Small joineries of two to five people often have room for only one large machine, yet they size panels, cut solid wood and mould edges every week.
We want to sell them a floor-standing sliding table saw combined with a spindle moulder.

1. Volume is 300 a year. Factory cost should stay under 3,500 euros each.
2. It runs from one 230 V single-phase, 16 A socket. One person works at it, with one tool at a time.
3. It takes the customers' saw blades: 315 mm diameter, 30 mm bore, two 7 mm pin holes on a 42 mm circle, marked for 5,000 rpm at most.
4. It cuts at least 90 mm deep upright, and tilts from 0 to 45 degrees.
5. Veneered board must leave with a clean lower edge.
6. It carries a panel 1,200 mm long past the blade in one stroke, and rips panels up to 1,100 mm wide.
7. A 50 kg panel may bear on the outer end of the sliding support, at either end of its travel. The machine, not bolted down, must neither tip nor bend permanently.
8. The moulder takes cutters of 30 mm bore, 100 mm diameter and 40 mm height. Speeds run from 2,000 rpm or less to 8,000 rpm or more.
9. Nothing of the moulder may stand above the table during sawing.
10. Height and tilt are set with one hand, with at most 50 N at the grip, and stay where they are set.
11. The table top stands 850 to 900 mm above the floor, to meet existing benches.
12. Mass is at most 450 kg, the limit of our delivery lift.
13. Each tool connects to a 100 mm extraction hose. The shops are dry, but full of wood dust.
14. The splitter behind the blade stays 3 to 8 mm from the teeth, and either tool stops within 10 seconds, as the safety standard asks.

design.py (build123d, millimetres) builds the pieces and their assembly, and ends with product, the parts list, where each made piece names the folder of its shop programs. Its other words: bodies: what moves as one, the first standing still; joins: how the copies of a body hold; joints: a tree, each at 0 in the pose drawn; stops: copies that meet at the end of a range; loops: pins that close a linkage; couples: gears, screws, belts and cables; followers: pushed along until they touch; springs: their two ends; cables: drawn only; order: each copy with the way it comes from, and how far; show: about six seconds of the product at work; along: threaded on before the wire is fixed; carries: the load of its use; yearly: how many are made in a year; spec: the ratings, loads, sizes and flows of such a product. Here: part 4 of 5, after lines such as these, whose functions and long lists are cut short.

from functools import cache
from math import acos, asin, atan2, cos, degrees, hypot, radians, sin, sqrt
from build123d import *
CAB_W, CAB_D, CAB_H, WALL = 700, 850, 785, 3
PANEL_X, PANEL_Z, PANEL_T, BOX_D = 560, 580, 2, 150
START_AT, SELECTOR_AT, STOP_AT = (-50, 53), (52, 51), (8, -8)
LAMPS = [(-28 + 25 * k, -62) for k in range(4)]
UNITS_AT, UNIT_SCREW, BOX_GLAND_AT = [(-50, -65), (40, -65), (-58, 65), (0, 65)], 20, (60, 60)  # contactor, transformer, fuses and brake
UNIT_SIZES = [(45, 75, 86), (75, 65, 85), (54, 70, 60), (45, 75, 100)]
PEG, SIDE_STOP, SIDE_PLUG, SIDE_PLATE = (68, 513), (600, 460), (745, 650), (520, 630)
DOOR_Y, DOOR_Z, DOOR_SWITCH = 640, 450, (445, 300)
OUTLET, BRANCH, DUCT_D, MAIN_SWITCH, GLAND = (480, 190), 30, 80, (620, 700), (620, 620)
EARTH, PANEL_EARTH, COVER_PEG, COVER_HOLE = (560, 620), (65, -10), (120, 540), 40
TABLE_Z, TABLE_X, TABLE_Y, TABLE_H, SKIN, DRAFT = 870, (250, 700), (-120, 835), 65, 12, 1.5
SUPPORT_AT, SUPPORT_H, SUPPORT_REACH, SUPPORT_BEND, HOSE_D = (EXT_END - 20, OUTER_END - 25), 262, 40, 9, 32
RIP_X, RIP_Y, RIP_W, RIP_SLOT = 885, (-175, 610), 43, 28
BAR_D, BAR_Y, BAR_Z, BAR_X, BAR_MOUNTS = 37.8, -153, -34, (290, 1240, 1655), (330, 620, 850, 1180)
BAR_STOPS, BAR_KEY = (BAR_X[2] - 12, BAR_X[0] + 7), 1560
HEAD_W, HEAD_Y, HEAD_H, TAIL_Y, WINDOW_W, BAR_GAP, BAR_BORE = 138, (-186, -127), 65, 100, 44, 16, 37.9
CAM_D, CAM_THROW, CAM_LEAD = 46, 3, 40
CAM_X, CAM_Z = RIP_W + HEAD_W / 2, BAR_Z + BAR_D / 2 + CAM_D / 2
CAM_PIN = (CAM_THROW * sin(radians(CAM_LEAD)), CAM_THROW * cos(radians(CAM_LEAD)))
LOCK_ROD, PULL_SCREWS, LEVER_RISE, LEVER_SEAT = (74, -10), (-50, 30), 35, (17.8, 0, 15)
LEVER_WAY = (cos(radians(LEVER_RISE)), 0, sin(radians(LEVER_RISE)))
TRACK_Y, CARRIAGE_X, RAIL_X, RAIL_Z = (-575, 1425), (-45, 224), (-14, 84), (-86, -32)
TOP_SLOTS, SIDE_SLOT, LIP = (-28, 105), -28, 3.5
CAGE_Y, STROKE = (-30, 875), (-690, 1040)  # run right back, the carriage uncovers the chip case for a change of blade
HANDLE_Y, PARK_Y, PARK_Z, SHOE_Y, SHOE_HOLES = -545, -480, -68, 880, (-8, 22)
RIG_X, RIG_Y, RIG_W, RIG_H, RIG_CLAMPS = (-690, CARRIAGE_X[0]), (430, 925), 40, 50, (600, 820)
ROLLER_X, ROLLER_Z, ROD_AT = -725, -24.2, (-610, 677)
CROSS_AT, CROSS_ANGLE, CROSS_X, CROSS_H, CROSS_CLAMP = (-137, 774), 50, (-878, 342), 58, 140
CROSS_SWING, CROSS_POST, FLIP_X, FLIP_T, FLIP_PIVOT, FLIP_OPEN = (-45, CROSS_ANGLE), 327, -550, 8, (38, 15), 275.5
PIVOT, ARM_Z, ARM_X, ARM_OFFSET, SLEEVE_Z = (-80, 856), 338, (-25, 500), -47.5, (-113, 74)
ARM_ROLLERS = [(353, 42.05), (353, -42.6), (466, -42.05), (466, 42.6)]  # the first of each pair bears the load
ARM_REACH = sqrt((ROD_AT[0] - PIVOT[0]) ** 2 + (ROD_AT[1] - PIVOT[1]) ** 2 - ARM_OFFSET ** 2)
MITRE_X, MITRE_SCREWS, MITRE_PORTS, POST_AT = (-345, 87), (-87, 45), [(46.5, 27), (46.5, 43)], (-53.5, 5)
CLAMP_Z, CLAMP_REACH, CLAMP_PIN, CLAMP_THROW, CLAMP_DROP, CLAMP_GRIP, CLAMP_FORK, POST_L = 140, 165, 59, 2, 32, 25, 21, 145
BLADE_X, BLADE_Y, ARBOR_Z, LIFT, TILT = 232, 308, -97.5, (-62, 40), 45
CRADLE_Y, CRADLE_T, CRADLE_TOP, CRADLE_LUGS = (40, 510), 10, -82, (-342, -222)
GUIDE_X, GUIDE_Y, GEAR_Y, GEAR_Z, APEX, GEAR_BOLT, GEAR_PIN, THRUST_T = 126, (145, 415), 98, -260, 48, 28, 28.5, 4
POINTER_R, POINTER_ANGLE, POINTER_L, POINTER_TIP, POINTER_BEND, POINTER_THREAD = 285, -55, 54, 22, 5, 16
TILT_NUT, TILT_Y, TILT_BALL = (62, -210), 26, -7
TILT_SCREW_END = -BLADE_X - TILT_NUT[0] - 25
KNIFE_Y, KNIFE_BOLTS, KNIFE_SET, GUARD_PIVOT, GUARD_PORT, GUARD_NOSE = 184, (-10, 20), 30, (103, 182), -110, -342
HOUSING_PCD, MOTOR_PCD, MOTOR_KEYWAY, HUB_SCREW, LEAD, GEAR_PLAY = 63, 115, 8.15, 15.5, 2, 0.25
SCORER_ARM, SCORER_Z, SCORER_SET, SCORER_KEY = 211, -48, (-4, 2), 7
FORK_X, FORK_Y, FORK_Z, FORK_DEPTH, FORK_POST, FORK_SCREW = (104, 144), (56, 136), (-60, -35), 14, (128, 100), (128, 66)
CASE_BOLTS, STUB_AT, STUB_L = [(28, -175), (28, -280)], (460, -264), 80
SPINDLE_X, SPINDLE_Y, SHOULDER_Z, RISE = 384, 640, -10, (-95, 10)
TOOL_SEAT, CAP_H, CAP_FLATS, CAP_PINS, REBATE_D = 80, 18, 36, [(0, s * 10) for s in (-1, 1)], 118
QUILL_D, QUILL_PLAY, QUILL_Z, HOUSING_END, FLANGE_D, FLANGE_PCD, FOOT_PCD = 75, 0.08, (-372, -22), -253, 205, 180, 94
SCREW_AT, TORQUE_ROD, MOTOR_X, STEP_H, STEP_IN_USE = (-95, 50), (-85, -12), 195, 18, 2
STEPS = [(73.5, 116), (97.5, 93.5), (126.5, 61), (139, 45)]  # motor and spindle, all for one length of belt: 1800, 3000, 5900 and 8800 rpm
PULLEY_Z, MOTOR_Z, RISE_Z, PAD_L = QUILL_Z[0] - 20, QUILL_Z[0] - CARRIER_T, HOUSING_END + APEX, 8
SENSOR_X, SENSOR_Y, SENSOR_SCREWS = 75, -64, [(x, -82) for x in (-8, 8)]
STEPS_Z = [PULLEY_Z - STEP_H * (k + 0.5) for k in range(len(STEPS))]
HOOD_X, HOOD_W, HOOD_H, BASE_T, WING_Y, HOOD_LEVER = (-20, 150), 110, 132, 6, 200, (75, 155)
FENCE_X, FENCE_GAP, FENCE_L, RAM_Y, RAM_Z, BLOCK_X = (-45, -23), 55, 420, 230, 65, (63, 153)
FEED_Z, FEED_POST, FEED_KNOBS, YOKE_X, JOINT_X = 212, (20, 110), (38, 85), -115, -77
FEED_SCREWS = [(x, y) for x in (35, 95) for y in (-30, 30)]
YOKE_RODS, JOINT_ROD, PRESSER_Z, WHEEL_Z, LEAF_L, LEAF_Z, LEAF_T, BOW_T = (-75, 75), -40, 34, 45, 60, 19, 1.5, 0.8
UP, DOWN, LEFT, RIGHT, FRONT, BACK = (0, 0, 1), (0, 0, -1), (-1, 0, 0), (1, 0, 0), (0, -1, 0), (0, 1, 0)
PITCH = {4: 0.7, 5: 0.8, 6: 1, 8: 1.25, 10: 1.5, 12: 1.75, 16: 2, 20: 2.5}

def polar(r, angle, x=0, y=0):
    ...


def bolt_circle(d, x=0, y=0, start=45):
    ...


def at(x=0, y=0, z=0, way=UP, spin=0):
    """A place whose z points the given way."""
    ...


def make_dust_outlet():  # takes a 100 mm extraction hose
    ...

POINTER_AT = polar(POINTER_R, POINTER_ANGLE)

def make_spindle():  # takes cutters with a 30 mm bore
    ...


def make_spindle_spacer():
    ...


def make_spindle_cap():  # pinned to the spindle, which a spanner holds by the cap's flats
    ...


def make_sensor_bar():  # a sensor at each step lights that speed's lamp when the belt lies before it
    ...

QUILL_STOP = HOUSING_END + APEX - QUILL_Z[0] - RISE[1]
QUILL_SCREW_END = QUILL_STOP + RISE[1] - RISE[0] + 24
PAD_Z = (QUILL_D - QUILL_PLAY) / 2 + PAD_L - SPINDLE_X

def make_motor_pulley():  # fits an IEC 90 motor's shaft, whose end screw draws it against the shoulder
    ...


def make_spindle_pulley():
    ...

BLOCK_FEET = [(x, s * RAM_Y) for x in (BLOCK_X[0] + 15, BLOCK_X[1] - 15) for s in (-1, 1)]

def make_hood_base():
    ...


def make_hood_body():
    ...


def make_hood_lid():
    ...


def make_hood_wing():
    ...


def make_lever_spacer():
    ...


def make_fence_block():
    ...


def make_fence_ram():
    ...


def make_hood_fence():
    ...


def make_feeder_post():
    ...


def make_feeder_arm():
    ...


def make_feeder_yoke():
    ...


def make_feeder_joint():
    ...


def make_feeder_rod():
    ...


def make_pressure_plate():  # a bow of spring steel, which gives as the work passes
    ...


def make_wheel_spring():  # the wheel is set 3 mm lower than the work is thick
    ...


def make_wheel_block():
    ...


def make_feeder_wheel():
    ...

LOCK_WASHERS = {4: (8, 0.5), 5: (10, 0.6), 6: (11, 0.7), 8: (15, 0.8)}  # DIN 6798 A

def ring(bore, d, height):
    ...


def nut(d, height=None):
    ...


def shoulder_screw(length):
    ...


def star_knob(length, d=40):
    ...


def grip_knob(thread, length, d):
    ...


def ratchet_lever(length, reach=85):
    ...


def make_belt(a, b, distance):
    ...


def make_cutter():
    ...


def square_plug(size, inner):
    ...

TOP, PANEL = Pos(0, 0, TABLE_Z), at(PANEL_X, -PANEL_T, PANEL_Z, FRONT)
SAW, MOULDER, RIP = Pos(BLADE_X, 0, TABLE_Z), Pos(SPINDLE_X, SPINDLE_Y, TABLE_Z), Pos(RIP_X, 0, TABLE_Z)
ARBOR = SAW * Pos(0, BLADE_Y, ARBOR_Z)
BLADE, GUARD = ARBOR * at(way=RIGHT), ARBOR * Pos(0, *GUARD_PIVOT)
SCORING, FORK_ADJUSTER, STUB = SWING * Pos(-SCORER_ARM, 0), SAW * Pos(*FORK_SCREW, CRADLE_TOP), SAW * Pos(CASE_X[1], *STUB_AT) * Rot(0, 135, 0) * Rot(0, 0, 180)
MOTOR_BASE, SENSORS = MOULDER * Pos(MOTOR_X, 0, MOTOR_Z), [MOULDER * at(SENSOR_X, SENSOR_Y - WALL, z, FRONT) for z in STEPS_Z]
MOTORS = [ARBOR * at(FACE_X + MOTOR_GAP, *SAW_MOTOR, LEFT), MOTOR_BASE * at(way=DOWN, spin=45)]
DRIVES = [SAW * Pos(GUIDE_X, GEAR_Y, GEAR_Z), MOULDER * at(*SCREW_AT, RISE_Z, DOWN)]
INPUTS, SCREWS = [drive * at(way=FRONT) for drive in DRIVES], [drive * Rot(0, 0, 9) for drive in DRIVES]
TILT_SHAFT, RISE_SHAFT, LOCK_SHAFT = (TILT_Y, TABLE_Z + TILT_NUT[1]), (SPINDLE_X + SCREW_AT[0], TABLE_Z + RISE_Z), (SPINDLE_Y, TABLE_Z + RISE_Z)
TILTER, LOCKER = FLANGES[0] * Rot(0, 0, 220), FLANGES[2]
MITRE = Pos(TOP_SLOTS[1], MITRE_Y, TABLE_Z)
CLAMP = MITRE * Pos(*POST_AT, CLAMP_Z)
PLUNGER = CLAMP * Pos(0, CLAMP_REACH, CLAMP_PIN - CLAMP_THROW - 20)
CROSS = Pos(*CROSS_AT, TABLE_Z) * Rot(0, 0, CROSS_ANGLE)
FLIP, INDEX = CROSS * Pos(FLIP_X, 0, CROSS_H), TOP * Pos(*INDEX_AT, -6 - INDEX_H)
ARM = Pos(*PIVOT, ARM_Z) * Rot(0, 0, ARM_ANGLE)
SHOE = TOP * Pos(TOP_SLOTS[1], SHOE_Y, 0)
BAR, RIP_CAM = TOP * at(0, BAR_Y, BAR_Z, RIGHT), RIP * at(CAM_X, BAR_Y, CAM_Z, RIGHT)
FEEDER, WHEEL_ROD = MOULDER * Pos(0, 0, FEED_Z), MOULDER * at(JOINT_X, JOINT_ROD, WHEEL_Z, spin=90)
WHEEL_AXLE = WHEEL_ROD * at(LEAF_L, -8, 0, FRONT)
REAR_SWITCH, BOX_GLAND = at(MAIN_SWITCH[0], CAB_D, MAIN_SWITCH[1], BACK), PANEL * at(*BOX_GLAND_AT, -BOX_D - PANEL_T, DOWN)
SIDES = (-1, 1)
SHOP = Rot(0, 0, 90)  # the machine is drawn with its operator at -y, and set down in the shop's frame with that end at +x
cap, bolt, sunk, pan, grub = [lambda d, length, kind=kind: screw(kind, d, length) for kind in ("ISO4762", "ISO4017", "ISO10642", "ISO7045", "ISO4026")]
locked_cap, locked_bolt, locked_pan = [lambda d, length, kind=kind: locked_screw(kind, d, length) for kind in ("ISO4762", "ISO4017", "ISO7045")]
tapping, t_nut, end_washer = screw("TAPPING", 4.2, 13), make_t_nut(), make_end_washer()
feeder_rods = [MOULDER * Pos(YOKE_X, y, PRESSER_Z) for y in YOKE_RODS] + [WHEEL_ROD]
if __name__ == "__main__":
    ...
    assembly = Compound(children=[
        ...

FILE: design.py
        MOULDER * Pos(SENSOR_X, 0, MOTOR_Z) * make_sensor_bar(),  # Sensor bar-1
        *[MOULDER * at(SENSOR_X + x, y, MOTOR_Z - WALL, DOWN) * locked_cap(6, 12) for x, y in SENSOR_SCREWS],  # Sensor screw
        *[place * Pos(0, 0, -10) * ring(0, 8, 40) for place in SENSORS],  # Belt sensor
        *[place * nut(8, 4) for place in SENSORS],  # Sensor nut
        MOULDER * make_spindle(),  # Spindle-1
        MOULDER * at(z=QUILL_Z[0], way=DOWN) * make_spindle_pulley(),  # Spindle pulley-1
        MOTORS[1] * make_motor_pulley(),  # Motor pulley-1

        MOULDER * Pos(0, 0, STEPS_Z[STEP_IN_USE]) * make_belt(*STEPS[STEP_IN_USE][::-1], MOTOR_X),  # Moulder belt-1
        MOULDER * Pos(0, 0, SHOULDER_Z) * make_cutter(),  # Cutter-1
        MOULDER * Pos(0, 0, SHOULDER_Z + 40) * make_spindle_spacer(),  # Spindle spacer-1
        *[MOULDER * Pos(*q, SHOULDER_Z + TOOL_SEAT - 11) * ring(0, 5, 16) for q in CAP_PINS],  # Cap pin
        MOULDER * Pos(0, 0, SHOULDER_Z + TOOL_SEAT) * make_spindle_cap(),  # Spindle cap-1
        MOULDER * Pos(0, 0, SHOULDER_Z + TOOL_SEAT + CAP_H - 10.5) * cap(10, 25),  # Spindle screw-1

        MOULDER * make_hood_base(),  # Hood base-1
        MOULDER * make_hood_body(),  # Hood body-1
        MOULDER * Pos(0, 0, HOOD_H) * make_hood_lid(),  # Hood lid-1
        *[MOULDER * Pos(0, s * WING_Y) * make_hood_wing() for s in SIDES],  # Hood wing
        MOULDER * at(HOOD_X[1], 0, 68, RIGHT) * make_dust_outlet(),  # Dust outlet-1
        *[MOULDER * Pos(HOOD_LEVER[0], s * HOOD_LEVER[1], BASE_T) * make_lever_spacer() for s in SIDES],  # Lever spacer
        *[MOULDER * Pos(HOOD_LEVER[0], s * HOOD_LEVER[1], BASE_T + 133) * ratchet_lever(150, 100) for s in SIDES],  # Hood lever
        *[MOULDER * Pos(0, s * RAM_Y) * make_fence_block() for s in SIDES],  # Fence block
        *[MOULDER * at(*q, 0, DOWN) * sunk(6, 20) for q in BLOCK_FEET],  # Block screw
        *[MOULDER * at(FENCE_X[1], s * RAM_Y, RAM_Z, RIGHT) * make_fence_ram() for s in SIDES],  # Fence ram
        *[MOULDER * at(FENCE_X[1], s * RAM_Y, RAM_Z, RIGHT) * t_nut for s in SIDES],  # Ram nut
        *[MOULDER * Pos(0, s * (FENCE_GAP + FENCE_L / 2)) * make_hood_fence() for s in SIDES],  # Hood fence
        *[MOULDER * at(BLOCK_X[1] + 10, s * RAM_Y, RAM_Z, RIGHT) * grip_knob(10, 50, 48) for s in SIDES],  # Setting knob
        *[MOULDER * Pos(BLOCK_X[0] + 14, s * RAM_Y, RAM_Z + 34.975) * grip_knob(8, 25, 40) for s in SIDES],  # Ram knob
        *[MOULDER * Pos(BLOCK_X[1] - 13, s * RAM_Y, RAM_Z + 35) * grip_knob(8, 30, 40) for s in SIDES],  # Locking knob
        FEEDER * make_feeder_post(),  # Feeder post-1
        *[MOULDER * Pos(*q, HOOD_H + BASE_T + 8) * cap(6, 16) for q in FEED_SCREWS],  # Feeder screw
        FEEDER * make_feeder_arm(),  # Feeder arm-1
        *[FEEDER * at(165 * s, way=(s, 0, 0)) * square_plug(30, 26) for s in SIDES],  # Arm plug
        FEEDER * Pos(YOKE_X, 0) * make_feeder_yoke(),  # Feeder yoke-1
        FEEDER * Pos(JOINT_X, 0) * make_feeder_joint(),  # Feeder joint-1
        *[FEEDER * Pos(x, 0, 35) * star_knob(20, 37) for x in (*FEED_KNOBS, YOKE_X, JOINT_X)],  # Feeder knob
        *[place * make_feeder_rod() for place in feeder_rods],  # Feeder rod
        *[FEEDER * at(x, y + 26 * s, 0, (0, s, 0)) * star_knob(20, 37) for x, y, s in ((YOKE_X, YOKE_RODS[0], -1), (JOINT_X, JOINT_ROD, -1), (YOKE_X, YOKE_RODS[1], 1))],  # Rod knob
        MOULDER * Pos(YOKE_X + 6, 0, PRESSER_Z) * make_pressure_plate(),  # Pressure plate-1
        *[place * at(6 + BOW_T, way=RIGHT) * locked_pan(6, 12) for place in feeder_rods[:2]],  # Plate screw
        WHEEL_ROD * make_wheel_spring(),  # Wheel spring-1
        WHEEL_ROD * Pos(LEAF_L, 0) * make_wheel_block(),  # Wheel block-1
        *[WHEEL_ROD * place * pan(6, 10) for place in (at(6 + LEAF_T, way=RIGHT), Pos(LEAF_L, 0, LEAF_Z + LEAF_T))],  # Spring screw
        WHEEL_AXLE * Pos(0, 0, 0.1) * make_feeder_wheel(),  # Feeder wheel-1
        WHEEL_AXLE * shoulder_screw(12),  # Wheel screw-1
    ]).move(SHOP)


# ---- Product ----

def copies(names):
    """"Pin*3, Plate, Nut-2, Ball-4:6" stands for Pin-1 to Pin-3, Plate-1, Nut-2 and Ball-4 to Ball-6."""
    found = []
    for item in names.split(", "):
        name, _, numbers = item.replace("*", "-1:").partition("-")
        first, _, last = (numbers or "1").partition(":")
        found += [name] if name[0] == "@" else [f"{name}-{k}" for k in range(int(first), int(last or first) + 1)]
    return found


def made(material, finish, names, folder=None):
    return {name: {"folder": (folder or name).lower().replace(" ", "_"), "material": material, "finish": finish} for name in names.split(", ")}


def bought(what, names, finish=None, material=None, grams=None, threads=None):
    extra = {key: value for key, value in dict(finish=finish, material=material, grams=grams, threads=threads).items() if value}
    return {name: {"bought": what, **extra} for name in names.split(", ")}


def thread(d, start, end, male=True, pitch=None):
    return {"male": male, "d": d, "pitch": pitch or PITCH[d], "from": start, "to": end}


def hand_screw(kind, d, length, names):
    return bought(f"{kind} M{d}x{length}", names, BLACK, "PA6-GF30", 60, [thread(d, (0, 0, 0), (0, 0, -length))])


def point(place, *offset):
    return [round(v, 4) for v in (place * Pos(*offset or (0, 0, 0))).position]


def way_of(place, way=UP):
    return [round(a - b, 4) for a, b in zip(point(place, *way), point(place))]


def in_shop(p):
    return point(SHOP, *p)


def put(names, way=None, travel=60, path=(), **more):
    return {"put": copies(names), **({"from": in_shop(way), "travel": travel} if way else {}), **({"path": [in_shop(move) for move in path]} if path else {}), **more}


def one_by_one(names, way, travel=60):
    return [put(name, way, travel) for name in copies(names)]


def group(name, *steps):
    return {"group": name, "steps": list(steps)}


def gear_drive(name, k, *lead_screw):
    """Bracket, bearings, lead screw and its gear, of the saw's (1) or the moulder's (2) rise."""
    up, down, inward = [way_of(DRIVES[k - 1], way) for way in (UP, DOWN, BACK)]
    return group(name, put(f"Gear bracket-{k}"), put(f"Bush-{k}", down, 14), put(f"Bush-{k + 2}", inward, 14), put(f"Thrust bearing-{k}", inward), put(f"Mitre gear-{k}", inward), *[put(piece, up) for piece in lead_screw],
                 put(f"Gear pin-{k}", way_of(SCREWS[k - 1], RIGHT)))


def arm_roller(k):
    near, far = [f"Roller inner race-{n}, Roller outer race-{n}" for n in (2 * k - 1, 2 * k)]
    return group(f"axle {k}", put(f"Arm roller-{k}"), put(near, way_of(ARM, BACK)), put(f"Arm axle-{k}", ACROSS_ARM), put(far, ACROSS_ARM))


def joined(kind, first, others):
    return [[copies(first)[0], other, kind] for other in copies(others)]


def joint(name, kind, on, place, axis=UP, span=None, **more):
    return {"name": name, "type": kind, "on": on, "moves": name, "at": point(SHOP * place), "axis": way_of(SHOP * place, axis), **({"range": span} if span else {}), **more}


def stop(name, value, pair):
    return {"joint": name, "at": value, "between": copies(pair)}


def couple(follows, drive, pair, **how):
    return {"follows": follows, "drive": drive, "between": copies(pair), **how}


def cable(d, finish, *points):
    """Through points of the frame, or (body, point); the direction at each follows its neighbours."""
    points = [(p[0], in_shop(p[1])) if isinstance(p[0], str) else ("frame", in_shop(p)) for p in points]
    ways = [(Vector(b[1]) - Vector(a[1])).normalized() for a, b in zip(points[:1] + points, points[1:] + points[-1:])]
    return {"d": d, "finish": finish, "through": [[body, p, [round(v, 3) for v in way]] for (body, p), way in zip(points, ways)]}


def wire(d, *points):
    return cable(d, "black rubber", *points)


S235, C45, IRON, BRASS, FREE = "mild steel S235", "steel C45", "cast iron", "brass C360", "free-cutting steel 11SMnPb30"
PROFILE, ALUMINIUM, ACETAL = "aluminium 6063-T6", "aluminium 6061-T6", "acetal (POM)"
GREY, LIGHT, DARK, CHARCOAL, BLACK = "#a4a4a4 paint", "#c8c8c8 paint", "#262626 paint", "#505050 paint", "#202020 plastic"
PANEL_THREAD = [thread(22, (0, 0, 0), (0, 0, -12), pitch=1.5)]
UNIT_THREADS = [thread(4, (0, s * UNIT_SCREW, 0), (0, s * UNIT_SCREW, 10), False) for s in SIDES]
FASTENERS = {
    "ISO4762 M6x8": "Bar stop", "ISO4762 M6x16": "Flange screw, Feeder screw",
    "ISO4762 M6x25": "Housing screw, Quill bolt", "ISO4762 M8x12": "Shoe screw", "ISO4762 M8x20": "Saw gear bolt, Moulder gear bolt, End screw",
    "ISO4762 M8x25": "Outer bar screw, Mitre screw, Carrier screw, Gear plate screw", "ISO4762 M8x30": "Bar screw, Moulder screw", "ISO4762 M8x40": "Trunnion screw",
    "ISO4762 M8x50": "Leg screw", "ISO4762 M8x60": "Fork screw", "ISO4762 M10x25": "Spindle screw",
    "ISO4017 M6x25": "Collar screw", "ISO4017 M6x50": "Guard bolt",
    "ISO4017 M8x20": "Strut bolt, Bracket bolt, Pivot bolt, Base screw", "ISO4017 M8x25": "Rod bolt, Blade screw", "ISO4017 M8x30": "Motor screw", "ISO4017 M8x55": "Leg bolt", "ISO4017 M8x60": "Jack screw",
    "ISO4017 M8x80": "Knife bolt", "ISO4017 M10x35": "Base bolt",
    "ISO10642 M5x12": "Insert screw", "ISO10642 M6x16": "Axle screw", "ISO10642 M6x20": "Block screw", "ISO10642 M6x30": "Carriage stop", "ISO10642 M6x40": "Index screw", "ISO10642 M6x80": "Pull screw",
    "ISO7045 M4x8": "Cover screw", "ISO7045 M4x10": "Unit screw, Switch screw", "ISO7045 M5x10": "Panel screw", "ISO7045 M6x10": "Spring screw", "ISO7045 M6x16": "Earth screw",
    "ISO7045 M6x20": "Peg", "ISO4026 M4x4": "Insert set screw", "ISO4026 M6x5": "Bar set screw", "ISO4026 M6x12": "Pulley screw, Scorer screw",
    "TAPPING 4.2x13": "Box screw, Rail screw, Carriage screw, Mitre cap screw", "ROD M10x60": "Table stud", "ROD M10x95": "Rail stud",
    "ISO4032 M4": "Pointer nut", "ISO4032 M5": "Earth stud nut", "ISO4032 M6": "Support nut, Peg nut, Earth nut, Index nut", "ISO4032 M8": "Joint nut, Strut nut, Leg nut, Leg screw nut, Bracket nut, Jack nut",
    "ISO4032 M10": "Levelling nut, Table nut, Rail nut, Shelf nut", "ISO7040 M6": "Pull nut", "ISO7040 M8": "Fork lock nut", "ISO7040 M10": "Scorer nut, Base nut", "CLINCH M5": "Case nut", "CLINCH M6": "Flange nut",
    "ISO4032 M16": "Rod top nut", "ISO4035 M8": "Lamp nut, Fork nut, Sensor nut", "ISO4035 M16": "Rod nut", "DIN315 M6": "Guard nut", "ISO7089 M10": "Scorer washer", "DIN137 M8": "Fork washer", "DIN6799 12": "Tilt clip",
    "ISO2338 3x10": "Scorer pin", "ISO2338 5x16": "Cap pin", "ISO2338 6x16": "Drive pin", "BALL 12.7": "Ball", "GLAND M16": "Gland",
    "BEARING 6205": "Inner race, Outer race", "BEARING 6002": "Scorer inner race, Scorer outer race", "BEARING 6202": "Arm inner race, Arm outer race", "BEARING 6000": "Roller inner race, Roller outer race"}
LOCKED_SCREWS = {("pan head", 4, 8): "Side plate screw", ("pan head", 6, 12): "Plate screw", ("socket head", 5, 8): "Case screw", ("socket head", 6, 12): "Sensor screw",
                 ("socket head", 8, 16): "Scorer bolt", ("hexagon head", 6, 12): "Case bolt", ("hexagon head", 8, 16): "Side bolt, Joint bolt, Rear bolt"}
GROOVED_PINS = {"4 x 28": "Wheel pin", "4 x 30": "Gear pin", "5 x 32": "Eccentric pin", "8 x 35": "Clamp pin", "10 x 100": "Cam pin", "12 x 24": "Trunnion pin"}
PIECES = [
    made(S235, GREY, "Front shell, Rear shell, Shelf, Inner guard, Floor, Foot plate, Front lug, Rear lug, Main outlet, Dust outlet, Hose stub, Duct stub, Door, Control panel, Strut, Hood wing, Side plate"),
    made(S235, LIGHT, "Inner extension, Outer extension, Rear extension, Long tube, Inner tube, Outer tube, Quadrant, Roller plate, Roller bracket, Stop plate"),
    made(S235, DARK, "Upper leg, Lower leg, Arm bracket, Arm tube, Arm sleeve, Arm extension"),
    made(S235, CHARCOAL, "Carriage cap, Rail cap, Hood base, Hood body, Hood lid, Front plate, Rear plate, Top plate, Rod lug"),
    made(S235, CHARCOAL, "Chip wall, Chip chute, Case end, Case lug, Chip stub, Chip cover, Motor base, Jack block"),
    made(S235, "zinc steel", "Bar spacer, Pull bar, Clamp strip, Mitre bar, Lever spacer, Feeder rod, Ring cover, Index block, Knife plate, Sensor bar, Wheel block, Tilt pointer"),
    made(S235, "zinc steel", "Shoe nut, Knife nut", "Shoe nut"),
    made(S235, "zinc steel", "Side nut, Lower fence nut, Upper fence nut, Mitre nut, Ram nut", "T nut"),
    made(S235, "blackened steel", "Trunnion, Arbor carrier, Gear bracket, Gear plate, Motor carrier, Motor spacer, Knife block, Scorer fork, Edge shoe"),
    made(S235, "chrome", "Fence bar, Bar extension"),
    made(FREE, "zinc steel", "Lock rod, Support rod, Fence post, Fence pivot, Fence ram, Bar key, Clamp plunger, Clamp cam, Clamp lever, End washer"),
    made(C45, "zinc steel", "Hose support, Clamp post"),
    made(FREE, "blackened steel", "Rip cam, Lock lever, Lock eccentric, Handle, Pivot collar, Lock sleeve"), made(FREE, "zinc steel", "Profile lever"),

    made(C45, "steel", "Pivot shaft, Guide rod, Arbor, Arbor pulley, Blade flange, Scorer arbor, Scorer flange, Lift screw, Height shaft, Tilt screw, Quill, Spindle, Spindle spacer, Spindle cap, Quill screw, Rise shaft"),
    made(C45, "steel", "Arbor housing, Scorer housing, Scorer plug, Fork post, Rear rod, Quill lock, Arm roller, Arm axle, Outer ring, Inner ring"),
    made("spring steel", "steel", "Riving knife, Clamp spring, Pressure plate, Wheel spring"),
    made(IRON, "steel", "Table, Slide block, Slide fork"), made(IRON, CHARCOAL, "Rip carrier, Quill housing"), made(BRASS, "brass", "Lift nut, Tilt nut, Quill nut, Quill pad"),
    made(PROFILE, "aluminium", "Rip fence, Rail, Carriage, Crosscut fence, Mitre fence, Hood fence, Feeder post, Feeder arm"),
    made(ALUMINIUM, "aluminium", "Table insert, Panel roller, Stop base, Flip stop, Clamp pad, Saw pulley, Motor pulley, Spindle pulley, Feeder yoke, Feeder joint, Scorer arm"),
    made(ALUMINIUM, DARK, "Mitre body, Clamp arm"), made(ALUMINIUM, CHARCOAL, "Fence block"), made("aluminium 5052-H32", "aluminium", "Ball cage, Tilt scale"), made("aluminium 5052-H32", "#303030 aluminium", "Rip scale"),
    made(ACETAL, "#d8d8d8 plastic", "Feeder wheel"), made("ABS", "#8c8c8c plastic", "Push stick"), made("ABS", BLACK, "Mitre cap"), made("PP", BLACK, "Arm cover"), made("ABS", "#909090 plastic", "Right guard, Left guard"),
    *[bought(what, names) for what, names in FASTENERS.items()],
    *[bought(f"{head} screw M{d}x{length} with captive serrated lock washer", names, "zinc steel", "bolt steel 23MnB4", threads=[thread(d, (0, 0, 0), (0, 0, LOCK_WASHERS[d][1] - length))])
      for (head, d, length), names in LOCKED_SCREWS.items()],
    *[bought(f"grooved pin ISO 8745 {size}", name, "steel", FREE) for size, name in GROOVED_PINS.items()],
    hand_screw("ball handle", 8, 10, "Ball handle"), hand_screw("star knob", 8, 20, "Feeder knob, Rod knob"), hand_screw("star knob", 8, 50, "Mitre knob, Belt knob"),
    hand_screw("round knob", 8, 15, "Wheel knob"), hand_screw("knurled knob", 5, 10, "Door screw"),
    hand_screw("knurled knob", 10, 50, "Setting knob"), hand_screw("knurled knob", 8, 25, "Ram knob"), hand_screw("knurled knob", 8, 30, "Locking knob"),
    *[hand_screw("ratchet lever", 8, length, name) for name, length in (("Shoe lever", 12), ("Post lever, Fence lever", 16), ("Base lever", 20), ("Mitre lever", 25), ("Stop lever", 35), ("Outrigger lever", 50), ("Hood lever", 150))],
    bought("ball knob DIN 319 28 x M8", "Ball knob", BLACK, "bakelite", 15, [thread(8, (0, 0, -13), (0, 0, 0), False)]),
    bought("handwheel 150 with handle, bore 12, hub slotted for a cross pin", "Handwheel", BLACK, "PA6-GF30", 450), bought("control knob 40, bore 12", "Quill knob", BLACK, "PA6-GF30", 40),
    bought("hardened and ground race wire 4 x 2000, 60 HRC", "Wire race", "steel", "bearing steel 100Cr6"),
    bought("large washer 6.4 x 18 x 1.6", "Guard washer, Index washer", "zinc steel", S235),
    *[bought(f"wave spring washer {size}, 3 high, pressed to 1", name, "blackened steel", "spring steel") for size, name in (("26 x 31.5", "Scorer spring"), ("44 x 51.5", "Bearing spring"), ("74.5 x 84", "Journal spring"))],
    bought("needle thrust bearing AXK 1226 with two washers, 12 x 26 x 4", "Thrust bearing", "steel", "bearing steel 100Cr6"),
    bought("serrated lock washer 8.4 x 13 x 0.8", "Lock washer", "blackened steel", "spring steel"),
    *[bought(f"shoulder screw M6, shoulder 8 x {length}", names, "blackened steel", "alloy steel 42CrMo4", threads=[thread(6, (0, 0, 0), (0, 0, -11))])
      for length, names in ((8, "Flip screw, Roller axle"), (12, "Wheel screw"))],
    bought("rubber buffer 20 x 8 with stud M6 x 8", "Rail stop", "black rubber", "rubber", threads=[thread(6, (0, 0, 0), (0, 0, -8))]),
    bought("square weld nut DIN 928 M5", "Door nut, Panel nut", "steel", S235, threads=[thread(5, (0, 0, 0), (0, 0, 4.2), False)]),
    bought("weld stud M5 x 12", "Earth stud", "steel", S235, threads=[thread(5, (0, 0, 0), (0, 0, 12))]),
    bought("mitre gear module 2, 20 teeth, bore 12", "Mitre gear", "steel", C45), bought("sintered bush 12x16x10", "Bush", "bronze", "sintered bronze"),
    bought("parallel key DIN 6885 A 6x6x50", "Key", "steel", C45), bought("self-aligning flange bearing, bore 12", "Bearing flange", CHARCOAL, "zinc"),
    bought("self-aligning flange bearing, bore 12", "Bearing insert", "steel", "bearing steel 100Cr6", threads=[thread(4, (6, 0, 16.5), (9, 0, 16.5), False)]),
    bought("induction motor IEC 90 B14 230 V 2800 W 2850 rpm with thermal contact", "Motor", CHARCOAL, "aluminium A380", 16000, [thread(8, (*q, 0), (*q, -16), False) for q in bolt_circle(MOTOR_PCD)]),
    bought("induction motor IEC 90 B14 230 V 2800 W 2850 rpm with thermal contact", "Rotor", "steel", C45, threads=[thread(8, (0, 0, 50), (0, 0, 31), False)]),
    bought("ribbed belt 4PK 515", "Saw belt", "black rubber", "rubber"), bought("ribbed belt 4PK 690", "Moulder belt", "black rubber", "rubber"), bought("elastic flat belt 10 x 1 x 575", "Scorer belt", "black rubber", "rubber"),
    bought("carbide saw blade 315 x 3 x 30, plate 2.2, pin holes 2/7/42", "Saw blade", "steel", "tool steel O1"), bought("carbide scoring blade 100 x 3 x 20, plate 2.2", "Scorer blade", "steel", "tool steel O1"),
    bought("cutter block 100 x 40 x 30 with two knives", "Cutter", "steel", "aluminium 7075-T6"),
    bought("indexing plunger M12, pin 8, with rest position", "Park body, Index body", "blackened steel", FREE, threads=[thread(12, (0, 0, 0), (0, 0, -26))]),
    bought("indexing plunger M12, pin 8, with rest position", "Park pin, Index pin", BLACK, C45, 50),
    bought("levelling foot M10 with ribbed square tube insert", "Levelling foot", BLACK, "PA6"), bought("ribbed square tube plug 30", "Arm plug", BLACK, "HDPE"),
    bought("ribbed square tube plug 40", "Leg plug", BLACK, "HDPE"), bought("square blanking plug 34", "Side plug", "#808080 plastic", "HDPE"),
    bought("enclosure 190 x 240 x 150", "Control box", "#c0c0c0 plastic", "ABS V0"),
    bought("contactor 230 V 16 A, coil 24 V", "Contactor", "#c0c0c0 plastic", "PA6 V0", 300, UNIT_THREADS), bought("control transformer 230 V / 24 V 40 VA", "Transformer", "#606060 plastic", "PA6 V0", 900, UNIT_THREADS),
    bought("fuse holder with three fuses 2 A", "Fuse holder", "#c0c0c0 plastic", "PA6 V0", 120, UNIT_THREADS),
    bought("DC injection motor brake 230 V 20 A, stops in 5 s", "Motor brake", "#c0c0c0 plastic", "PA6 V0", 450, UNIT_THREADS),
    bought("start and stop push-button switch 24 V", "Start switch", "#909090 plastic", "PA6 V0", 60, PANEL_THREAD), bought("emergency stop switch 24 V", "Emergency stop", "#b4b4b4 plastic", "PA6 V0", 60, PANEL_THREAD),
    bought("selector switch 230 V 16 A, saw - 0 - moulder", "Selector", "#c8c8c8 plastic", "PA6 V0", 120, PANEL_THREAD), bought("selector switch 230 V 16 A, saw - 0 - moulder", "Selector knob", BLACK, "PA6 V0"),
    bought("enclosed main switch 230 V 16 A", "Main switch", "#c8c8c8 plastic", "PA6 V0", 120, PANEL_THREAD), bought("enclosed main switch 230 V 16 A", "Main switch knob", BLACK, "PA6 V0"),
    bought("optical proximity sensor M8 x 40, 24 V", "Belt sensor", "steel", "stainless steel 304", 20, [thread(8, (0, 0, 0), (0, 0, 30))]),
    bought("multi-cable gland M32x1.5", "Box gland", BLACK, "PA6", threads=[thread(32, (0, 0, 0), (0, 0, -10), pitch=1.5)]),
    bought("lock nut M32x1.5", "Box gland nut", BLACK, "PA6", threads=[thread(32, (0, 0, 0), (0, 0, 6), False, 1.5)]),
    bought("ring nut M22x1.5", "Switch nut, Wall nut", BLACK, "PA6", threads=[thread(22, (0, 0, 0), (0, 0, 5), False, 1.5)]),
    bought("lock nut M16x1.5", "Gland nut", BLACK, "PA6", threads=[thread(16, (0, 0, 0), (0, 0, 5), False, 1.5)]),
    bought("indicator lamp M8 24 V 0.5 W", "Speed lamp", "#606060 plastic", "PC", 5, [thread(8, (0, 0, 0), (0, 0, -12))]),
    bought("door limit switch 24 V", "Door switch", BLACK, "PA6 V0", 80, [thread(4, (0, y, 0), (0, y, -10), False) for y in (-9, 9)]),
    bought("mains plug 230 V 16 A with earth", "Mains plug", "#808080 plastic", "PA6 V0", 150)]

THREADS = {  # by which made pieces screw together
    "Side nut, Lower fence nut, Upper fence nut, Ram nut": [thread(8, (0, 0, -LIP), (0, 0, -LIP - 6), False)], "Handle, Fence post, Fence pivot, Fence ram, Bar key": [thread(8, (0, 0, -10), (0, 0, 0))],
    "Bar extension": [thread(8, (BAR_D / 2, 0, BAR_KEY - BAR_X[1]), (BAR_D / 2 - 12, 0, BAR_KEY - BAR_X[1]), False)],
    "Lock lever, Profile lever": [thread(12, (0, 0, -12), (0, 0, 0))], "Rip cam": [thread(12, (-CAM_D / 2, 0, 0), (13 - CAM_D / 2, 0, 0), False)],
    "Lock rod": [thread(12, LEVER_SEAT, tuple(Vector(LEVER_SEAT) - Vector(LEVER_WAY) * 13), False)],
    "Clamp post": [thread(16, (0, 0, -22), (0, 0, 0))], "Mitre body": [thread(16, (*POST_AT, 50), (*POST_AT, 26), False)],
    "Clamp plunger": [thread(10, (0, 0, -114), (0, 0, -104))], "Clamp pad": [thread(10, (0, 0, 0), (0, 0, -13), False)],
    "Clamp lever": [thread(12, (0, 0, -12), (0, 0, 0)), thread(8, (0, 0, 86.5), (0, 0, 99))], "Clamp cam": [thread(12, (*polar(20, -CLAMP_DROP), 0), (*polar(7.5, -CLAMP_DROP), 0), False)],
    "Lift screw": [thread(16, (0, 0, APEX + THRUST_T + 3), (0, 0, CRADLE_TOP - GEAR_Z - 1))], "Lift nut": [thread(16, (GUIDE_X, 0, -10), (GUIDE_X, 0, 10), False)],
    "Tilt screw": [thread(16, (0, 0, TILT_SCREW_END), (0, 0, 2))], "Tilt nut": [thread(16, (-18, 0, 0), (18, 0, 0), False)],
    "Quill screw": [thread(16, (0, 0, QUILL_STOP), (0, 0, QUILL_SCREW_END))], "Quill nut": [thread(16, (0, 0, -24), (0, 0, 0), False)],
    "Quill lock": [thread(12, (0, 0, PAD_Z), (0, 0, PAD_Z + 24))], "Quill housing": [thread(12, (-58, 0, RISE_Z), (-42, 0, RISE_Z), False)],
    "Tilt pointer": [thread(4, (0, 0, 0), (0, 0, POINTER_THREAD))], "Front plate": [thread(4, (POINTER_AT[0], 0, POINTER_AT[1]), (POINTER_AT[0], CRADLE_T, POINTER_AT[1]), False)]}
PLANNED = {name: {"threads": threads} for names, threads in THREADS.items() for name in names.split(", ")}

TILTED = Pos(BLADE_X, 0, TABLE_Z) * Rot(0, TILT, 0) * Pos(TILT_NUT[0], 0, TILT_NUT[1])
TILT_TURNS = round(360 / LEAD * (BLADE_X + TILT_NUT[0] - TILT_BALL - (TILTED.position - Vector(TILT_BALL, 0, TILT_SHAFT[1])).length))
RIP_TRAVEL = (SPINDLE_X + HOOD_X[1] + 60 - RIP_X, BAR_STOPS[0] - 2 - RIP_W - HEAD_W - RIP_X)
BOX_HOLE, BEHIND_BOX = point(BOX_GLAND), point(BOX_GLAND, 0, 0, 50)
BOX_EARTH, CABINET_EARTH = point(PANEL, *PANEL_EARTH, -PANEL_T - 5), (EARTH[0], CAB_D - WALL - 6, EARTH[1])
HOOK = (SUPPORT_AT[0] - SUPPORT_REACH - HOSE_D / 2 - 4, SUPPORT_AT[1], TABLE_Z + SUPPORT_H - 25)
MAINS, DUCT, TERMINALS = point(REAR_SWITCH, 0, 0, -42), (OUTLET[0], CAB_D - 20, OUTLET[1]), [(body, point(place, 0, 125, -145)) for body, place in zip(("lift", "quill"), MOTORS)]
CONTACTOR, TRANSFORMER, FUSES, BRAKE = [point(PANEL, *q, 1 + size[2] - BOX_D) for q, size in zip(UNITS_AT, UNIT_SIZES)]
START, SELECTOR, STOP = [point(PANEL, *q, -42) for q in (START_AT, SELECTOR_AT, STOP_AT)]
ALONG_ARM, ACROSS_ARM, ALONG_CROSS = way_of(ARM, RIGHT), way_of(ARM, FRONT), way_of(CROSS, RIGHT)

product = {
    "name": "Sliding table saw with spindle moulder",
    "yearly": 300,
    "pieces": {name: piece | PLANNED.get(name, {}) for pieces in PIECES for name, piece in pieces.items()},
    # Settings that a hand screw clamps are listed as fixed: outrigger, mitre gauge, fences and stop in their T-slots, clamp arm on its post,
    # rip profile and its eccentric, hood, hood fences, feeder, riving knife, the scorer's side setting and both motors;
    "bodies": {name: copies(names) for name, names in {
        "frame": "Front shell",
        "tilt": "Front plate, Rear plate, Top plate, Rod lug*2, Trunnion pin*4, Guide rod-1, Rear rod, Rod bolt*4, Gear bracket, Saw gear bolt*2, Bush-1, Bush-3, Thrust bearing-1, Thrust bearing-3, Thrust bearing-5, "
                "Fork post, Tilt pointer, Pointer nut, Chip wall, Chip chute, Case end*2, Case lug*2, Case bolt*4, Chip stub, Chip cover, Case nut*3, Case screw*3",
        "tilt nut": "Tilt nut, Tilt clip",
        "tilt wheel": "Tilt screw, Handwheel-2, Wheel pin-2, Bearing insert-1, Insert set screw-1",
        "height wheel": "Height shaft, Handwheel-1, Wheel pin-1, Wheel knob, Lock sleeve*2, Mitre gear-3, Gear pin-3",
        "lift screw": "Lift screw, Mitre gear-1, Gear pin-1",
        "lift": "Arbor carrier, Slide block, Slide fork, Lift nut, Carrier screw*6, Arbor housing, Housing screw*4, Outer race*2, Bearing spring-1, Journal spring, Motor-1, Motor spacer, Motor screw*4, "
                "Saw belt, Knife block, Riving knife, Knife plate, Knife bolt*2, Knife nut",
        "saw motor": "Rotor-1, Saw pulley, Pulley screw",
        "blade": "Arbor, Key-1, Arbor pulley, Saw blade, Blade flange, Drive pin*2, Lock washer-4, Blade screw, Inner race*2",
        "scorer arm": "Scorer arm, Scorer housing, Scorer plug, Scorer screw*2, Scorer outer race*2, Scorer spring, Scorer belt",
        "scorer": "Scorer arbor, Scorer blade, Scorer flange, Scorer pin, Scorer bolt, Scorer washer, Scorer nut, Scorer inner race*2",
        "fork": "Scorer fork",
        "fork screw": "Fork screw, Fork nut*2, Fork washer, Fork lock nut",
        "guard": "Right guard, Left guard, Guard washer*2, Guard bolt, Guard nut",
        "rise wheel": "Rise shaft, Handwheel-3, Wheel pin-3, Mitre gear-4, Gear pin-4, Bearing insert-2, Insert set screw-2",
        "quill screw": "Quill screw, Mitre gear-2, Gear pin-2, End washer-2, Lock washer-2, End screw-2",
        "quill lock": "Quill lock, Quill knob, Wheel pin-4",
        "quill": "Quill, Motor carrier, Quill bolt*4, Quill nut, Outer race-3:4, Bearing spring-2, Motor-2, Motor base, Jack block, Base screw*4, Base bolt, Base nut, Base lever, Belt knob, Moulder belt, "
                 "Sensor bar, Sensor screw*2, Belt sensor*4, Sensor nut*4",
        "moulder motor": "Rotor-2, Motor pulley, End washer-3, Lock washer-3, End screw-3",
        "spindle": "Spindle, Key-2, Spindle pulley, End washer-1, Lock washer-1, End screw-1, Inner race-3:4, Cutter, Spindle spacer, Cap pin*2, Spindle cap, Spindle screw",
        "cage": "Ball cage, Ball*20",  # the balls, graded to the tracks, roll in the cage
        "carriage": "Carriage, Wire race-5:8, Carriage stop*2, Carriage cap*2, Carriage screw*4, Park body, Side nut*3, Handle, Long tube*2, Inner tube, Outer tube, Quadrant, Roller plate, Roller bracket*2, "
                    "Outrigger lever*2, Support rod, Rod top nut, Rod nut*4, Mitre bar, Mitre knob, Mitre lever, Index block, Index screw*2, Index washer*2, Index nut*2, Index body",
        "park": "Park pin", "index": "Index pin",
        "roller": "Panel roller, Roller axle*2",
        "shoe": "Edge shoe, Shoe nut, Shoe lever, Shoe screw",
        "crosscut": "Crosscut fence, Lower fence nut*2, Upper fence nut*2, Fence pivot, Fence lever, Fence post, Stop base, Stop lever, Flip screw",
        "flip": "Flip stop",
        "arm": "Arm tube, Arm sleeve, Arm cover*2, Cover screw*2, Arm outer race*2, Arm axle*4, Axle screw*8, Roller inner race*8",
        **{f"arm roller {k}": f"Arm roller-{k}, Roller outer race-{2 * k - 1}:{2 * k}" for k in (1, 2, 3, 4)},
        "extension": "Arm extension",
        "mitre": "Mitre body, Mitre fence, Mitre nut*2, Mitre screw*2, Mitre cap*2, Mitre cap screw*4, Clamp post, Clamp arm, Post lever, Ball handle, Clamp pin, Clamp spring",
        "clamp": "Clamp cam, Clamp lever, Ball knob",
        "plunger": "Clamp plunger, Clamp pad",
        "rip": "Rip carrier, Cam pin, Lock rod, Profile lever, Lock eccentric, Eccentric pin, Pull bar, Clamp strip, Pull screw*2, Pull nut*2, Rip fence",
        "rip lock": "Rip cam, Lock lever",
        "wheel spring": "Wheel block, Spring screw-2, Wheel screw", "feeder wheel": "Feeder wheel",
        "selector": "Selector knob", "main switch": "Main switch knob"}.items()},
    "joins": [
        *joined("weld", "Front shell", "Rear shell, Shelf, Floor, Foot plate-1, Foot plate-3, Front lug*2"), *joined("weld", "Shelf", "Inner guard"), *joined("weld", "Control panel", "Earth stud"),
        *joined("weld", "Rear shell", "Shelf, Floor, Foot plate-2, Foot plate-4, Rear lug*2, Main outlet, Duct stub"), *joined("weld", "Main outlet", "Hose stub"),
        *[[nut, shell, "weld"] for nuts, shell in (("Panel nut*4", "Front shell-1"), ("Door nut*4", "Rear shell-1")) for nut in copies(nuts)],
        *joined("weld", "Long tube-1", "Inner tube, Outer tube, Quadrant, Roller plate"), *joined("weld", "Long tube-2", "Inner tube, Outer tube, Quadrant, Roller plate"),
        *joined("weld", "Inner tube", "Quadrant"), *joined("weld", "Roller plate", "Roller bracket*2"), *joined("weld", "Arm tube", "Arm sleeve"), *joined("press", "Arm tube", "Arm cover*2"),
        *joined("weld", "Front plate", "Top plate, Rod lug-1"), *joined("weld", "Rear plate", "Top plate, Rod lug-2"),
        *joined("weld", "Hood base", "Hood body, Hood wing*2"), *joined("weld", "Hood body", "Hood lid, Dust outlet"), *joined("weld", "Motor base", "Jack block"),
        *joined("weld", "Chip wall", "Case end*2, Chip stub"), *joined("weld", "Case end-1", "Chip chute, Case lug-1"), *joined("weld", "Case end-2", "Chip chute, Case lug-2"),
        *joined("press", "Chip chute", "Case nut*3"), *joined("press", "Front shell", "Flange nut*2, Flange nut-5:6"), *joined("press", "Rear shell", "Flange nut-3:4"),
        *joined("press", "Front plate", "Trunnion pin*2"), *joined("press", "Rear plate", "Trunnion pin-3:4"),
        *joined("press", "Gear bracket-1", "Bush-1, Bush-3"), *joined("press", "Gear bracket-2", "Bush-2, Bush-4"),
        *[[f"Gear pin-{k + 1}", shaft, "press"] for k, shaft in enumerate(copies("Lift screw, Quill screw, Height shaft, Rise shaft"))],
        *[[f"Wheel pin-{k + 1}", shaft, "press"] for k, shaft in enumerate(copies("Height shaft, Tilt screw, Rise shaft, Quill lock"))],
        *joined("press", "Arbor", "Inner race*2"), *joined("press", "Arbor housing", "Outer race-1"), *joined("press", "Spindle", "Inner race-3:4"), *joined("press", "Quill", "Outer race-3"),
        *joined("press", "Scorer arbor", "Scorer inner race*2"), *joined("press", "Scorer housing", "Scorer outer race-1, Scorer plug"),
        *joined("press", "Scorer flange", "Scorer pin"), *joined("press", "Top plate", "Fork post"), *joined("press", "Spindle", "Cap pin*2"),
        *[[f"Arm roller-{k // 2 + 1}", race, "press"] for k, race in enumerate(copies("Roller outer race*8"))],
        *joined("press", "Pivot shaft", "Arm inner race*2"), *joined("press", "Arm sleeve", "Arm outer race*2"),
        *joined("press", "Motor carrier", "Quill nut"), *joined("press", "Rip carrier", "Cam pin"), *joined("press", "Clamp arm", "Clamp pin"),
        *joined("press", "Blade flange", "Drive pin*2"), *joined("press", "Lock rod", "Eccentric pin"),
        *joined("press", "Lower leg", "Levelling foot"), *joined("press", "Upper leg", "Leg plug"), *joined("press", "Feeder arm", "Arm plug*2"),
        *joined("press", "Front shell", "Side plug"),  # its barbs snap in behind the wall
        *joined("glue", "Rail", "Wire race*4"), *joined("glue", "Carriage", "Wire race-5:8"),
        *joined("glue", "Rip scale", "Table, Inner extension"), *joined("glue", "Tilt scale", "Front shell"), *joined("glue", "Right guard", "Left guard"),
        *joined("rests", "Outer ring", "Table"), *joined("rests", "Inner ring", "Outer ring"), *joined("rests", "Push stick", "Peg-1"), *joined("rests", "Ring cover", "Peg-2")],
    "joints": [
        joint("tilt", "hinge", "frame", SAW, BACK, [0, TILT]),
        joint("tilt nut", "hinge", "tilt", SAW * Pos(TILT_NUT[0], TILT_Y, TILT_NUT[1]), BACK),
        joint("tilt wheel", "screw", "tilt nut", SAW * Pos(TILT_NUT[0], TILT_Y, TILT_NUT[1]), RIGHT, [0, TILT_TURNS], pitch=LEAD),
        joint("height wheel", "hinge", "tilt", INPUTS[0], span=[z * 360 / LEAD for z in LIFT], after={"guard": 12}),
        joint("lift screw", "hinge", "tilt", SCREWS[0]),
        joint("lift", "slide", "tilt", ARBOR, span=LIFT),
        joint("saw motor", "hinge", "lift", MOTORS[0], DOWN), joint("blade", "hinge", "lift", BLADE),
        joint("scorer arm", "hinge", "lift", BLADE), joint("scorer", "hinge", "scorer arm", SCORING),

        joint("fork screw", "hinge", "tilt", FORK_ADJUSTER, span=[-z * 360 / PITCH[8] for z in reversed(SCORER_SET)], holds_by=copies("Fork washer, Top plate")),
        joint("fork", "slide", "tilt", SAW * Pos(*FORK_POST, SCORER_Z), span=SCORER_SET),
        joint("guard", "hinge", "lift", GUARD, LEFT, [-5, 146], holds_by=copies("Right guard, Riving knife")),
        joint("quill lock", "screw", "frame", LOCKER * Pos(0, 0, PAD_Z), span=[0, 180], pitch=PITCH[12]),
        joint("rise wheel", "hinge", "frame", INPUTS[1], span=[-z * 360 / LEAD for z in reversed(RISE)], after={"quill lock": 180}),
        joint("quill screw", "hinge", "frame", SCREWS[1]),
        joint("quill", "slide", "frame", MOULDER, span=RISE),
        joint("moulder motor", "hinge", "quill", MOTORS[1], DOWN), joint("spindle", "hinge", "quill", MOULDER),
        # The balls make the cage go half as far as the carriage, so that these two slides always move alike
        joint("cage", "slide", "frame", TOP, BACK, [y / 2 for y in STROKE], after={"park": 10}),
        joint("carriage", "slide", "cage", TOP, BACK, [y / 2 for y in STROKE], after={"park": 10}),
        joint("park", "slide", "carriage", TOP * Pos(CARRIAGE_X[0], PARK_Y, PARK_Z), LEFT, [0, 10]), joint("index", "slide", "carriage", INDEX, DOWN, [0, 10]),
        joint("arm", "hinge", "frame", ARM), joint("extension", "slide", "arm", ARM * Pos(ARM_REACH, ARM_OFFSET), RIGHT, [-30, 460]),
        *[joint(f"arm roller {k + 1}", "hinge", "arm", ARM * at(x, ARM_OFFSET, z, FRONT)) for k, (x, z) in enumerate(ARM_ROLLERS)],
        joint("wheel spring", "hinge", "frame", WHEEL_ROD * Pos(14, 0, LEAF_Z), FRONT, [0, 5], flexes="Wheel spring-1"), joint("feeder wheel", "hinge", "wheel spring", WHEEL_AXLE * Pos(0, 0, 6)),
        joint("roller", "hinge", "carriage", TOP * Pos(ROLLER_X, RIG_Y[0], ROLLER_Z), BACK),
        joint("shoe", "slide", "carriage", SHOE, BACK, [-1093.5, 21], holds_by=copies("Edge shoe, Carriage")),
        joint("crosscut", "hinge", "carriage", CROSS, span=[a - CROSS_ANGLE for a in CROSS_SWING], after={"shoe": -500, "index": 10}, holds_by=copies("Fence lever, Quadrant")),
        joint("flip", "hinge", "crosscut", FLIP * Pos(0, *FLIP_PIVOT), LEFT, [0, FLIP_OPEN], holds_by="hand"),
        joint("mitre", "hinge", "carriage", MITRE, span=[-45, 45], holds_by=copies("Mitre lever, Mitre body")),
        joint("clamp", "hinge", "mitre", CLAMP * Pos(0, CLAMP_REACH, CLAMP_PIN), RIGHT, [-4, 218], holds_by=copies("Clamp cam, Clamp plunger")),
        joint("plunger", "slide", "mitre", PLUNGER, span=[0, 2 * CLAMP_THROW]),
        joint("rip", "slide", "frame", RIP * Pos(CAM_X, BAR_Y, BAR_Z), RIGHT, RIP_TRAVEL, after={"rip lock": 30}, holds_by=copies("Rip cam, Fence bar")),
        joint("rip lock", "hinge", "rip", RIP_CAM * Pos(*CAM_PIN), DOWN, [0, 34.5], holds_by=copies("Rip cam, Fence bar")),
        joint("selector", "hinge", "frame", PANEL * Pos(*SELECTOR_AT), span=[0, 90], holds_by=copies("Selector, Selector knob")),
        joint("main switch", "hinge", "frame", REAR_SWITCH, span=[0, 90], holds_by=copies("Main switch, Main switch knob"))],
    "stops": [
        stop("tilt wheel", 0, "Trunnion pin-1, Trunnion-1"), stop("tilt wheel", TILT_TURNS, "Trunnion pin-2, Trunnion-1"),
        stop("lift", LIFT[0], "Slide block, Rod lug"), stop("lift", LIFT[1], "Slide block, Top plate"),
        stop("fork", SCORER_SET[0], "Scorer fork, Fork nut-2"), stop("fork", SCORER_SET[1], "Scorer fork, Fork screw"),
        stop("quill", RISE[0], "Quill nut, End washer-2"), stop("quill", RISE[1], "Quill nut, Quill screw"),
        *[stop("cage", y / 2, f"Ball cage, Rail stop-{k + 1}") for k, y in enumerate(STROKE)], *[stop("carriage", y / 2, f"Ball cage, Carriage stop-{2 - k}") for k, y in enumerate(STROKE)],
        stop("rip", RIP_TRAVEL[0], "Rip fence, Dust outlet"), stop("rip", RIP_TRAVEL[1], "Rip carrier, Bar stop"),
        *[stop("mitre", a, "Mitre body, Mitre lever") for a in (-45, 45)], *[stop("crosscut", a - CROSS_ANGLE, "Fence lever, Quadrant") for a in CROSS_SWING],
        *[stop("flip", a, "Flip stop, Crosscut fence") for a in (0, FLIP_OPEN)]],
    "loops": [
        {"between": ["tilt wheel", "frame"], "type": "ball", "at": in_shop((TILT_BALL, *TILT_SHAFT))},
        {"between": ["fork", "scorer arm"], "type": "slot", "at": point(SHOP * SCORING, 0, 0, FORK_X[0] + 6), "axis": in_shop(RIGHT), "along": in_shop(BACK)},
        {"between": ["extension", "carriage"], "at": in_shop((*ROD_AT, ARM_Z)), "axis": UP}],
    "couples": [
        couple("lift screw", "height wheel", "Mitre gear-1, Mitre gear-3", ratio=-1), couple("lift", "lift screw", "Lift nut, Lift screw", ratio=-LEAD / 360),
        couple("quill screw", "rise wheel", "Mitre gear-2, Mitre gear-4", ratio=-1), couple("quill", "quill screw", "Quill nut, Quill screw", ratio=LEAD / 360),
        couple("fork", "fork screw", "Scorer fork, Fork screw", ratio=-PITCH[8] / 360),
        couple("blade", "saw motor", "Arbor pulley, Saw pulley", belt="Saw belt-1"), couple("scorer", "blade", "Scorer arbor, Arbor pulley", belt="Scorer belt-1", crossed=True),
        couple("spindle", "moulder motor", "Spindle pulley, Motor pulley", belt="Moulder belt-1")],
    "followers": [{"joint": "plunger", "between": copies("Clamp plunger, Clamp cam"), "toward": 1}],
    "springs": [{"copy": "Clamp spring-1", "from": ["mitre", point(SHOP * PLUNGER, 0, 0, -27)], "to": ["plunger", point(SHOP * PLUNGER, 0, 0, -5)]},
                {"copy": "Wheel spring-1", "from": ["frame", point(SHOP * WHEEL_ROD, 6, 0, 0)], "to": ["wheel spring", point(SHOP * WHEEL_ROD, LEAF_L, 0, LEAF_Z)]}],
    "cables": [
        cable(DUCT_D + 4, "#9c9c9c plastic", ("tilt", point(STUB, 0, 0, STUB_L - 35)), ("tilt", point(STUB, 0, 0, STUB_L + 30)), (350, 480, 350), (400, 570, 215), (DUCT[0], DUCT[1] - 100, DUCT[2]), DUCT),
        cable(HOSE_D, "#9c9c9c plastic", ("guard", point(GUARD, 0, GUARD_PORT, 30)), ("guard", point(GUARD, 0, GUARD_PORT, 70)), (290, 315, 1085), (440, 350, 1076), (690, 440, 1049), (1030, 560, 1066),
              (HOOK[0] - 40, HOOK[1] - 45, HOOK[2]), HOOK, (HOOK[0] + 55, HOOK[1] + 55, 1060), (1425, 745, 884), (1385, 770, 600), (1280, 800, 310), (1130, 870, 130), (900, 900, 130),
              (OUTLET[0] + 180, CAB_D + BRANCH, OUTLET[1]), (OUTLET[0] + 60, CAB_D + BRANCH, OUTLET[1])),
        wire(9, (GLAND[0] - 150, CAB_D + 250, 26), (GLAND[0] + 40, CAB_D + 200, 60), (GLAND[0] + 40, CAB_D + 110, 500), (GLAND[0], CAB_D + 40, GLAND[1]), (GLAND[0], CAB_D - 20, GLAND[1]), MAINS),
        wire(3, (GLAND[0], CAB_D - 10, GLAND[1]), (EARTH[0] + 20, CAB_D - 30, EARTH[1]), CABINET_EARTH),
        wire(3, CABINET_EARTH, (600, 790, 560), (630, 780, 270), (610, 600, 210), (610, 250, 230), (615, 225, 500), BEHIND_BOX, BOX_HOLE, BOX_EARTH),
        wire(8, MAINS, (640, 780, 600), (640, 770, 280), (620, 600, 220), (620, 250, 240), (625, 225, 500), BEHIND_BOX, BOX_HOLE, CONTACTOR),
        # The brake is fed ahead of the contactor, and puts direct current on the chosen motor whenever that drops out
        *[wire(4, a, ((a[0] + b[0]) / 2, 45, (a[2] + b[2]) / 2), b) for a, b in ((CONTACTOR, SELECTOR), (CONTACTOR, BRAKE), (BRAKE, SELECTOR), (CONTACTOR, FUSES), (FUSES, TRANSFORMER),
                                                                                 (TRANSFORMER, SELECTOR), (SELECTOR, STOP), (START, CONTACTOR), (CONTACTOR, TRANSFORMER))],
        *[wire(4, TRANSFORMER, BOX_HOLE, BEHIND_BOX, (635, 260, 500), (540, 440, 400), ("quill", point(place, 0, 0, 55)), ("quill", point(place, 0, 0, 30))) for place in SENSORS],
        *[wire(3, point(PANEL, *q, -25), point(PANEL, *q, -40), end) for q in LAMPS for end in (TRANSFORMER, BOX_HOLE)],
        # The coil's 24 V loop runs through both stops, the door switch and the thermal contacts of both motors
        wire(5, STOP, BOX_HOLE, BEHIND_BOX, (610, 215, 400), (PANEL_X - 60, 220, 180), (250, SIDE_STOP[0] - 200, 130), (90, SIDE_STOP[0], 380), (42 - PANEL_T, *SIDE_STOP)),
        wire(5, (42 - PANEL_T, *SIDE_STOP), (100, SIDE_STOP[0], 360), (250, SIDE_STOP[0] - 150, 130), (600, DOOR_SWITCH[0], 150), (CAB_W - 25, DOOR_SWITCH[0], 235), (CAB_W - 17, DOOR_SWITCH[0], DOOR_SWITCH[1] - 15)),
        wire(5, (CAB_W - 17, DOOR_SWITCH[0] - 10, DOOR_SWITCH[1]), (620, 420, 420), (500, 470, 600), TERMINALS[1]),
        wire(5, TERMINALS[1], (490, 460, 580), (470, 380, 400), TERMINALS[0]),
        wire(5, TERMINALS[0], (510, 240, 380), (620, 220, 480), BEHIND_BOX, BOX_HOLE, START),
        wire(8, SELECTOR, BOX_HOLE, BEHIND_BOX, (630, 220, 470), (520, 250, 370), TERMINALS[0]),
        wire(8, SELECTOR, BOX_HOLE, BEHIND_BOX, (640, 400, 560), (510, 480, 620), TERMINALS[1])],
    "order": [
        put("Front shell"), put("Rear shell", BACK, 900), put("Floor", UP, 700), put("Foot plate*4", DOWN, 100), put("Shelf", LEFT, 120), put("Inner guard, Front lug*2, Rear lug*2", UP),
        put("Main outlet", BACK), put("Hose stub", RIGHT), put("Duct stub", FRONT), put("Panel nut*4", BACK), put("Door nut*4", LEFT),
        put("Flange nut*2, Flange nut-5:6", RIGHT, 150), put("Flange nut-3:4", FRONT), put("Tilt scale", FRONT), put("Peg-2", BACK), put("Peg nut-2", FRONT),
        put("Peg", FRONT), put("Peg nut", BACK), put("Arm bracket", LEFT), put("Bracket bolt*4", LEFT), put("Bracket nut*4", RIGHT, 150), put("Side plug, Side plate, Stop plate", LEFT),
        put("Emergency stop-2, Side plate screw*4", LEFT), put("Wall nut-1", RIGHT, 100),
        put("Main switch, Main switch knob", BACK), put("Gland, Earth screw", BACK),
        put("Wall nut-2, Gland nut, Earth nut", FRONT, 70), put("Mains plug", UP), put("Door switch", LEFT, 30), put("Switch screw*2", RIGHT),
        group("rail", put("Rail"), put("Wire race*4", FRONT, 2010), put("Rail stud*4", DOWN), put("Rail nut*4", DOWN, 100), put("Rail nut-5:8", DOWN), put("Rail stop*2", UP)),
        put("@rail", UP), put("Shelf nut*4", path=[(0, 0, -16), (130, 0, 0)]),

        group("fork", put("Scorer fork"), put("Fork screw", UP), *one_by_one("Fork nut-2, Fork nut-1", DOWN)),
        group("cradle", put("Top plate"), put("Front plate", FRONT), put("Rear plate", BACK), put("Rod lug*2", DOWN), put("Trunnion pin*2", FRONT), put("Trunnion pin-3:4", BACK),
              put("Fork post", UP), put("@fork", UP), *one_by_one("Fork washer, Fork lock nut", DOWN)),
        gear_drive("lift drive", 1, "Thrust bearing-5", "Lift screw"),
        group("scorer", put("Scorer housing"), put("Scorer inner race-1, Scorer outer race-1", LEFT), put("Scorer arbor", LEFT, 90),
              put("Scorer spring", RIGHT), put("Scorer inner race-2, Scorer outer race-2", RIGHT), *one_by_one("Scorer washer, Scorer nut, Scorer plug", RIGHT)),
        group("arbor shaft", put("Arbor"), put("Inner race-2, Outer race-2", LEFT, 160)),
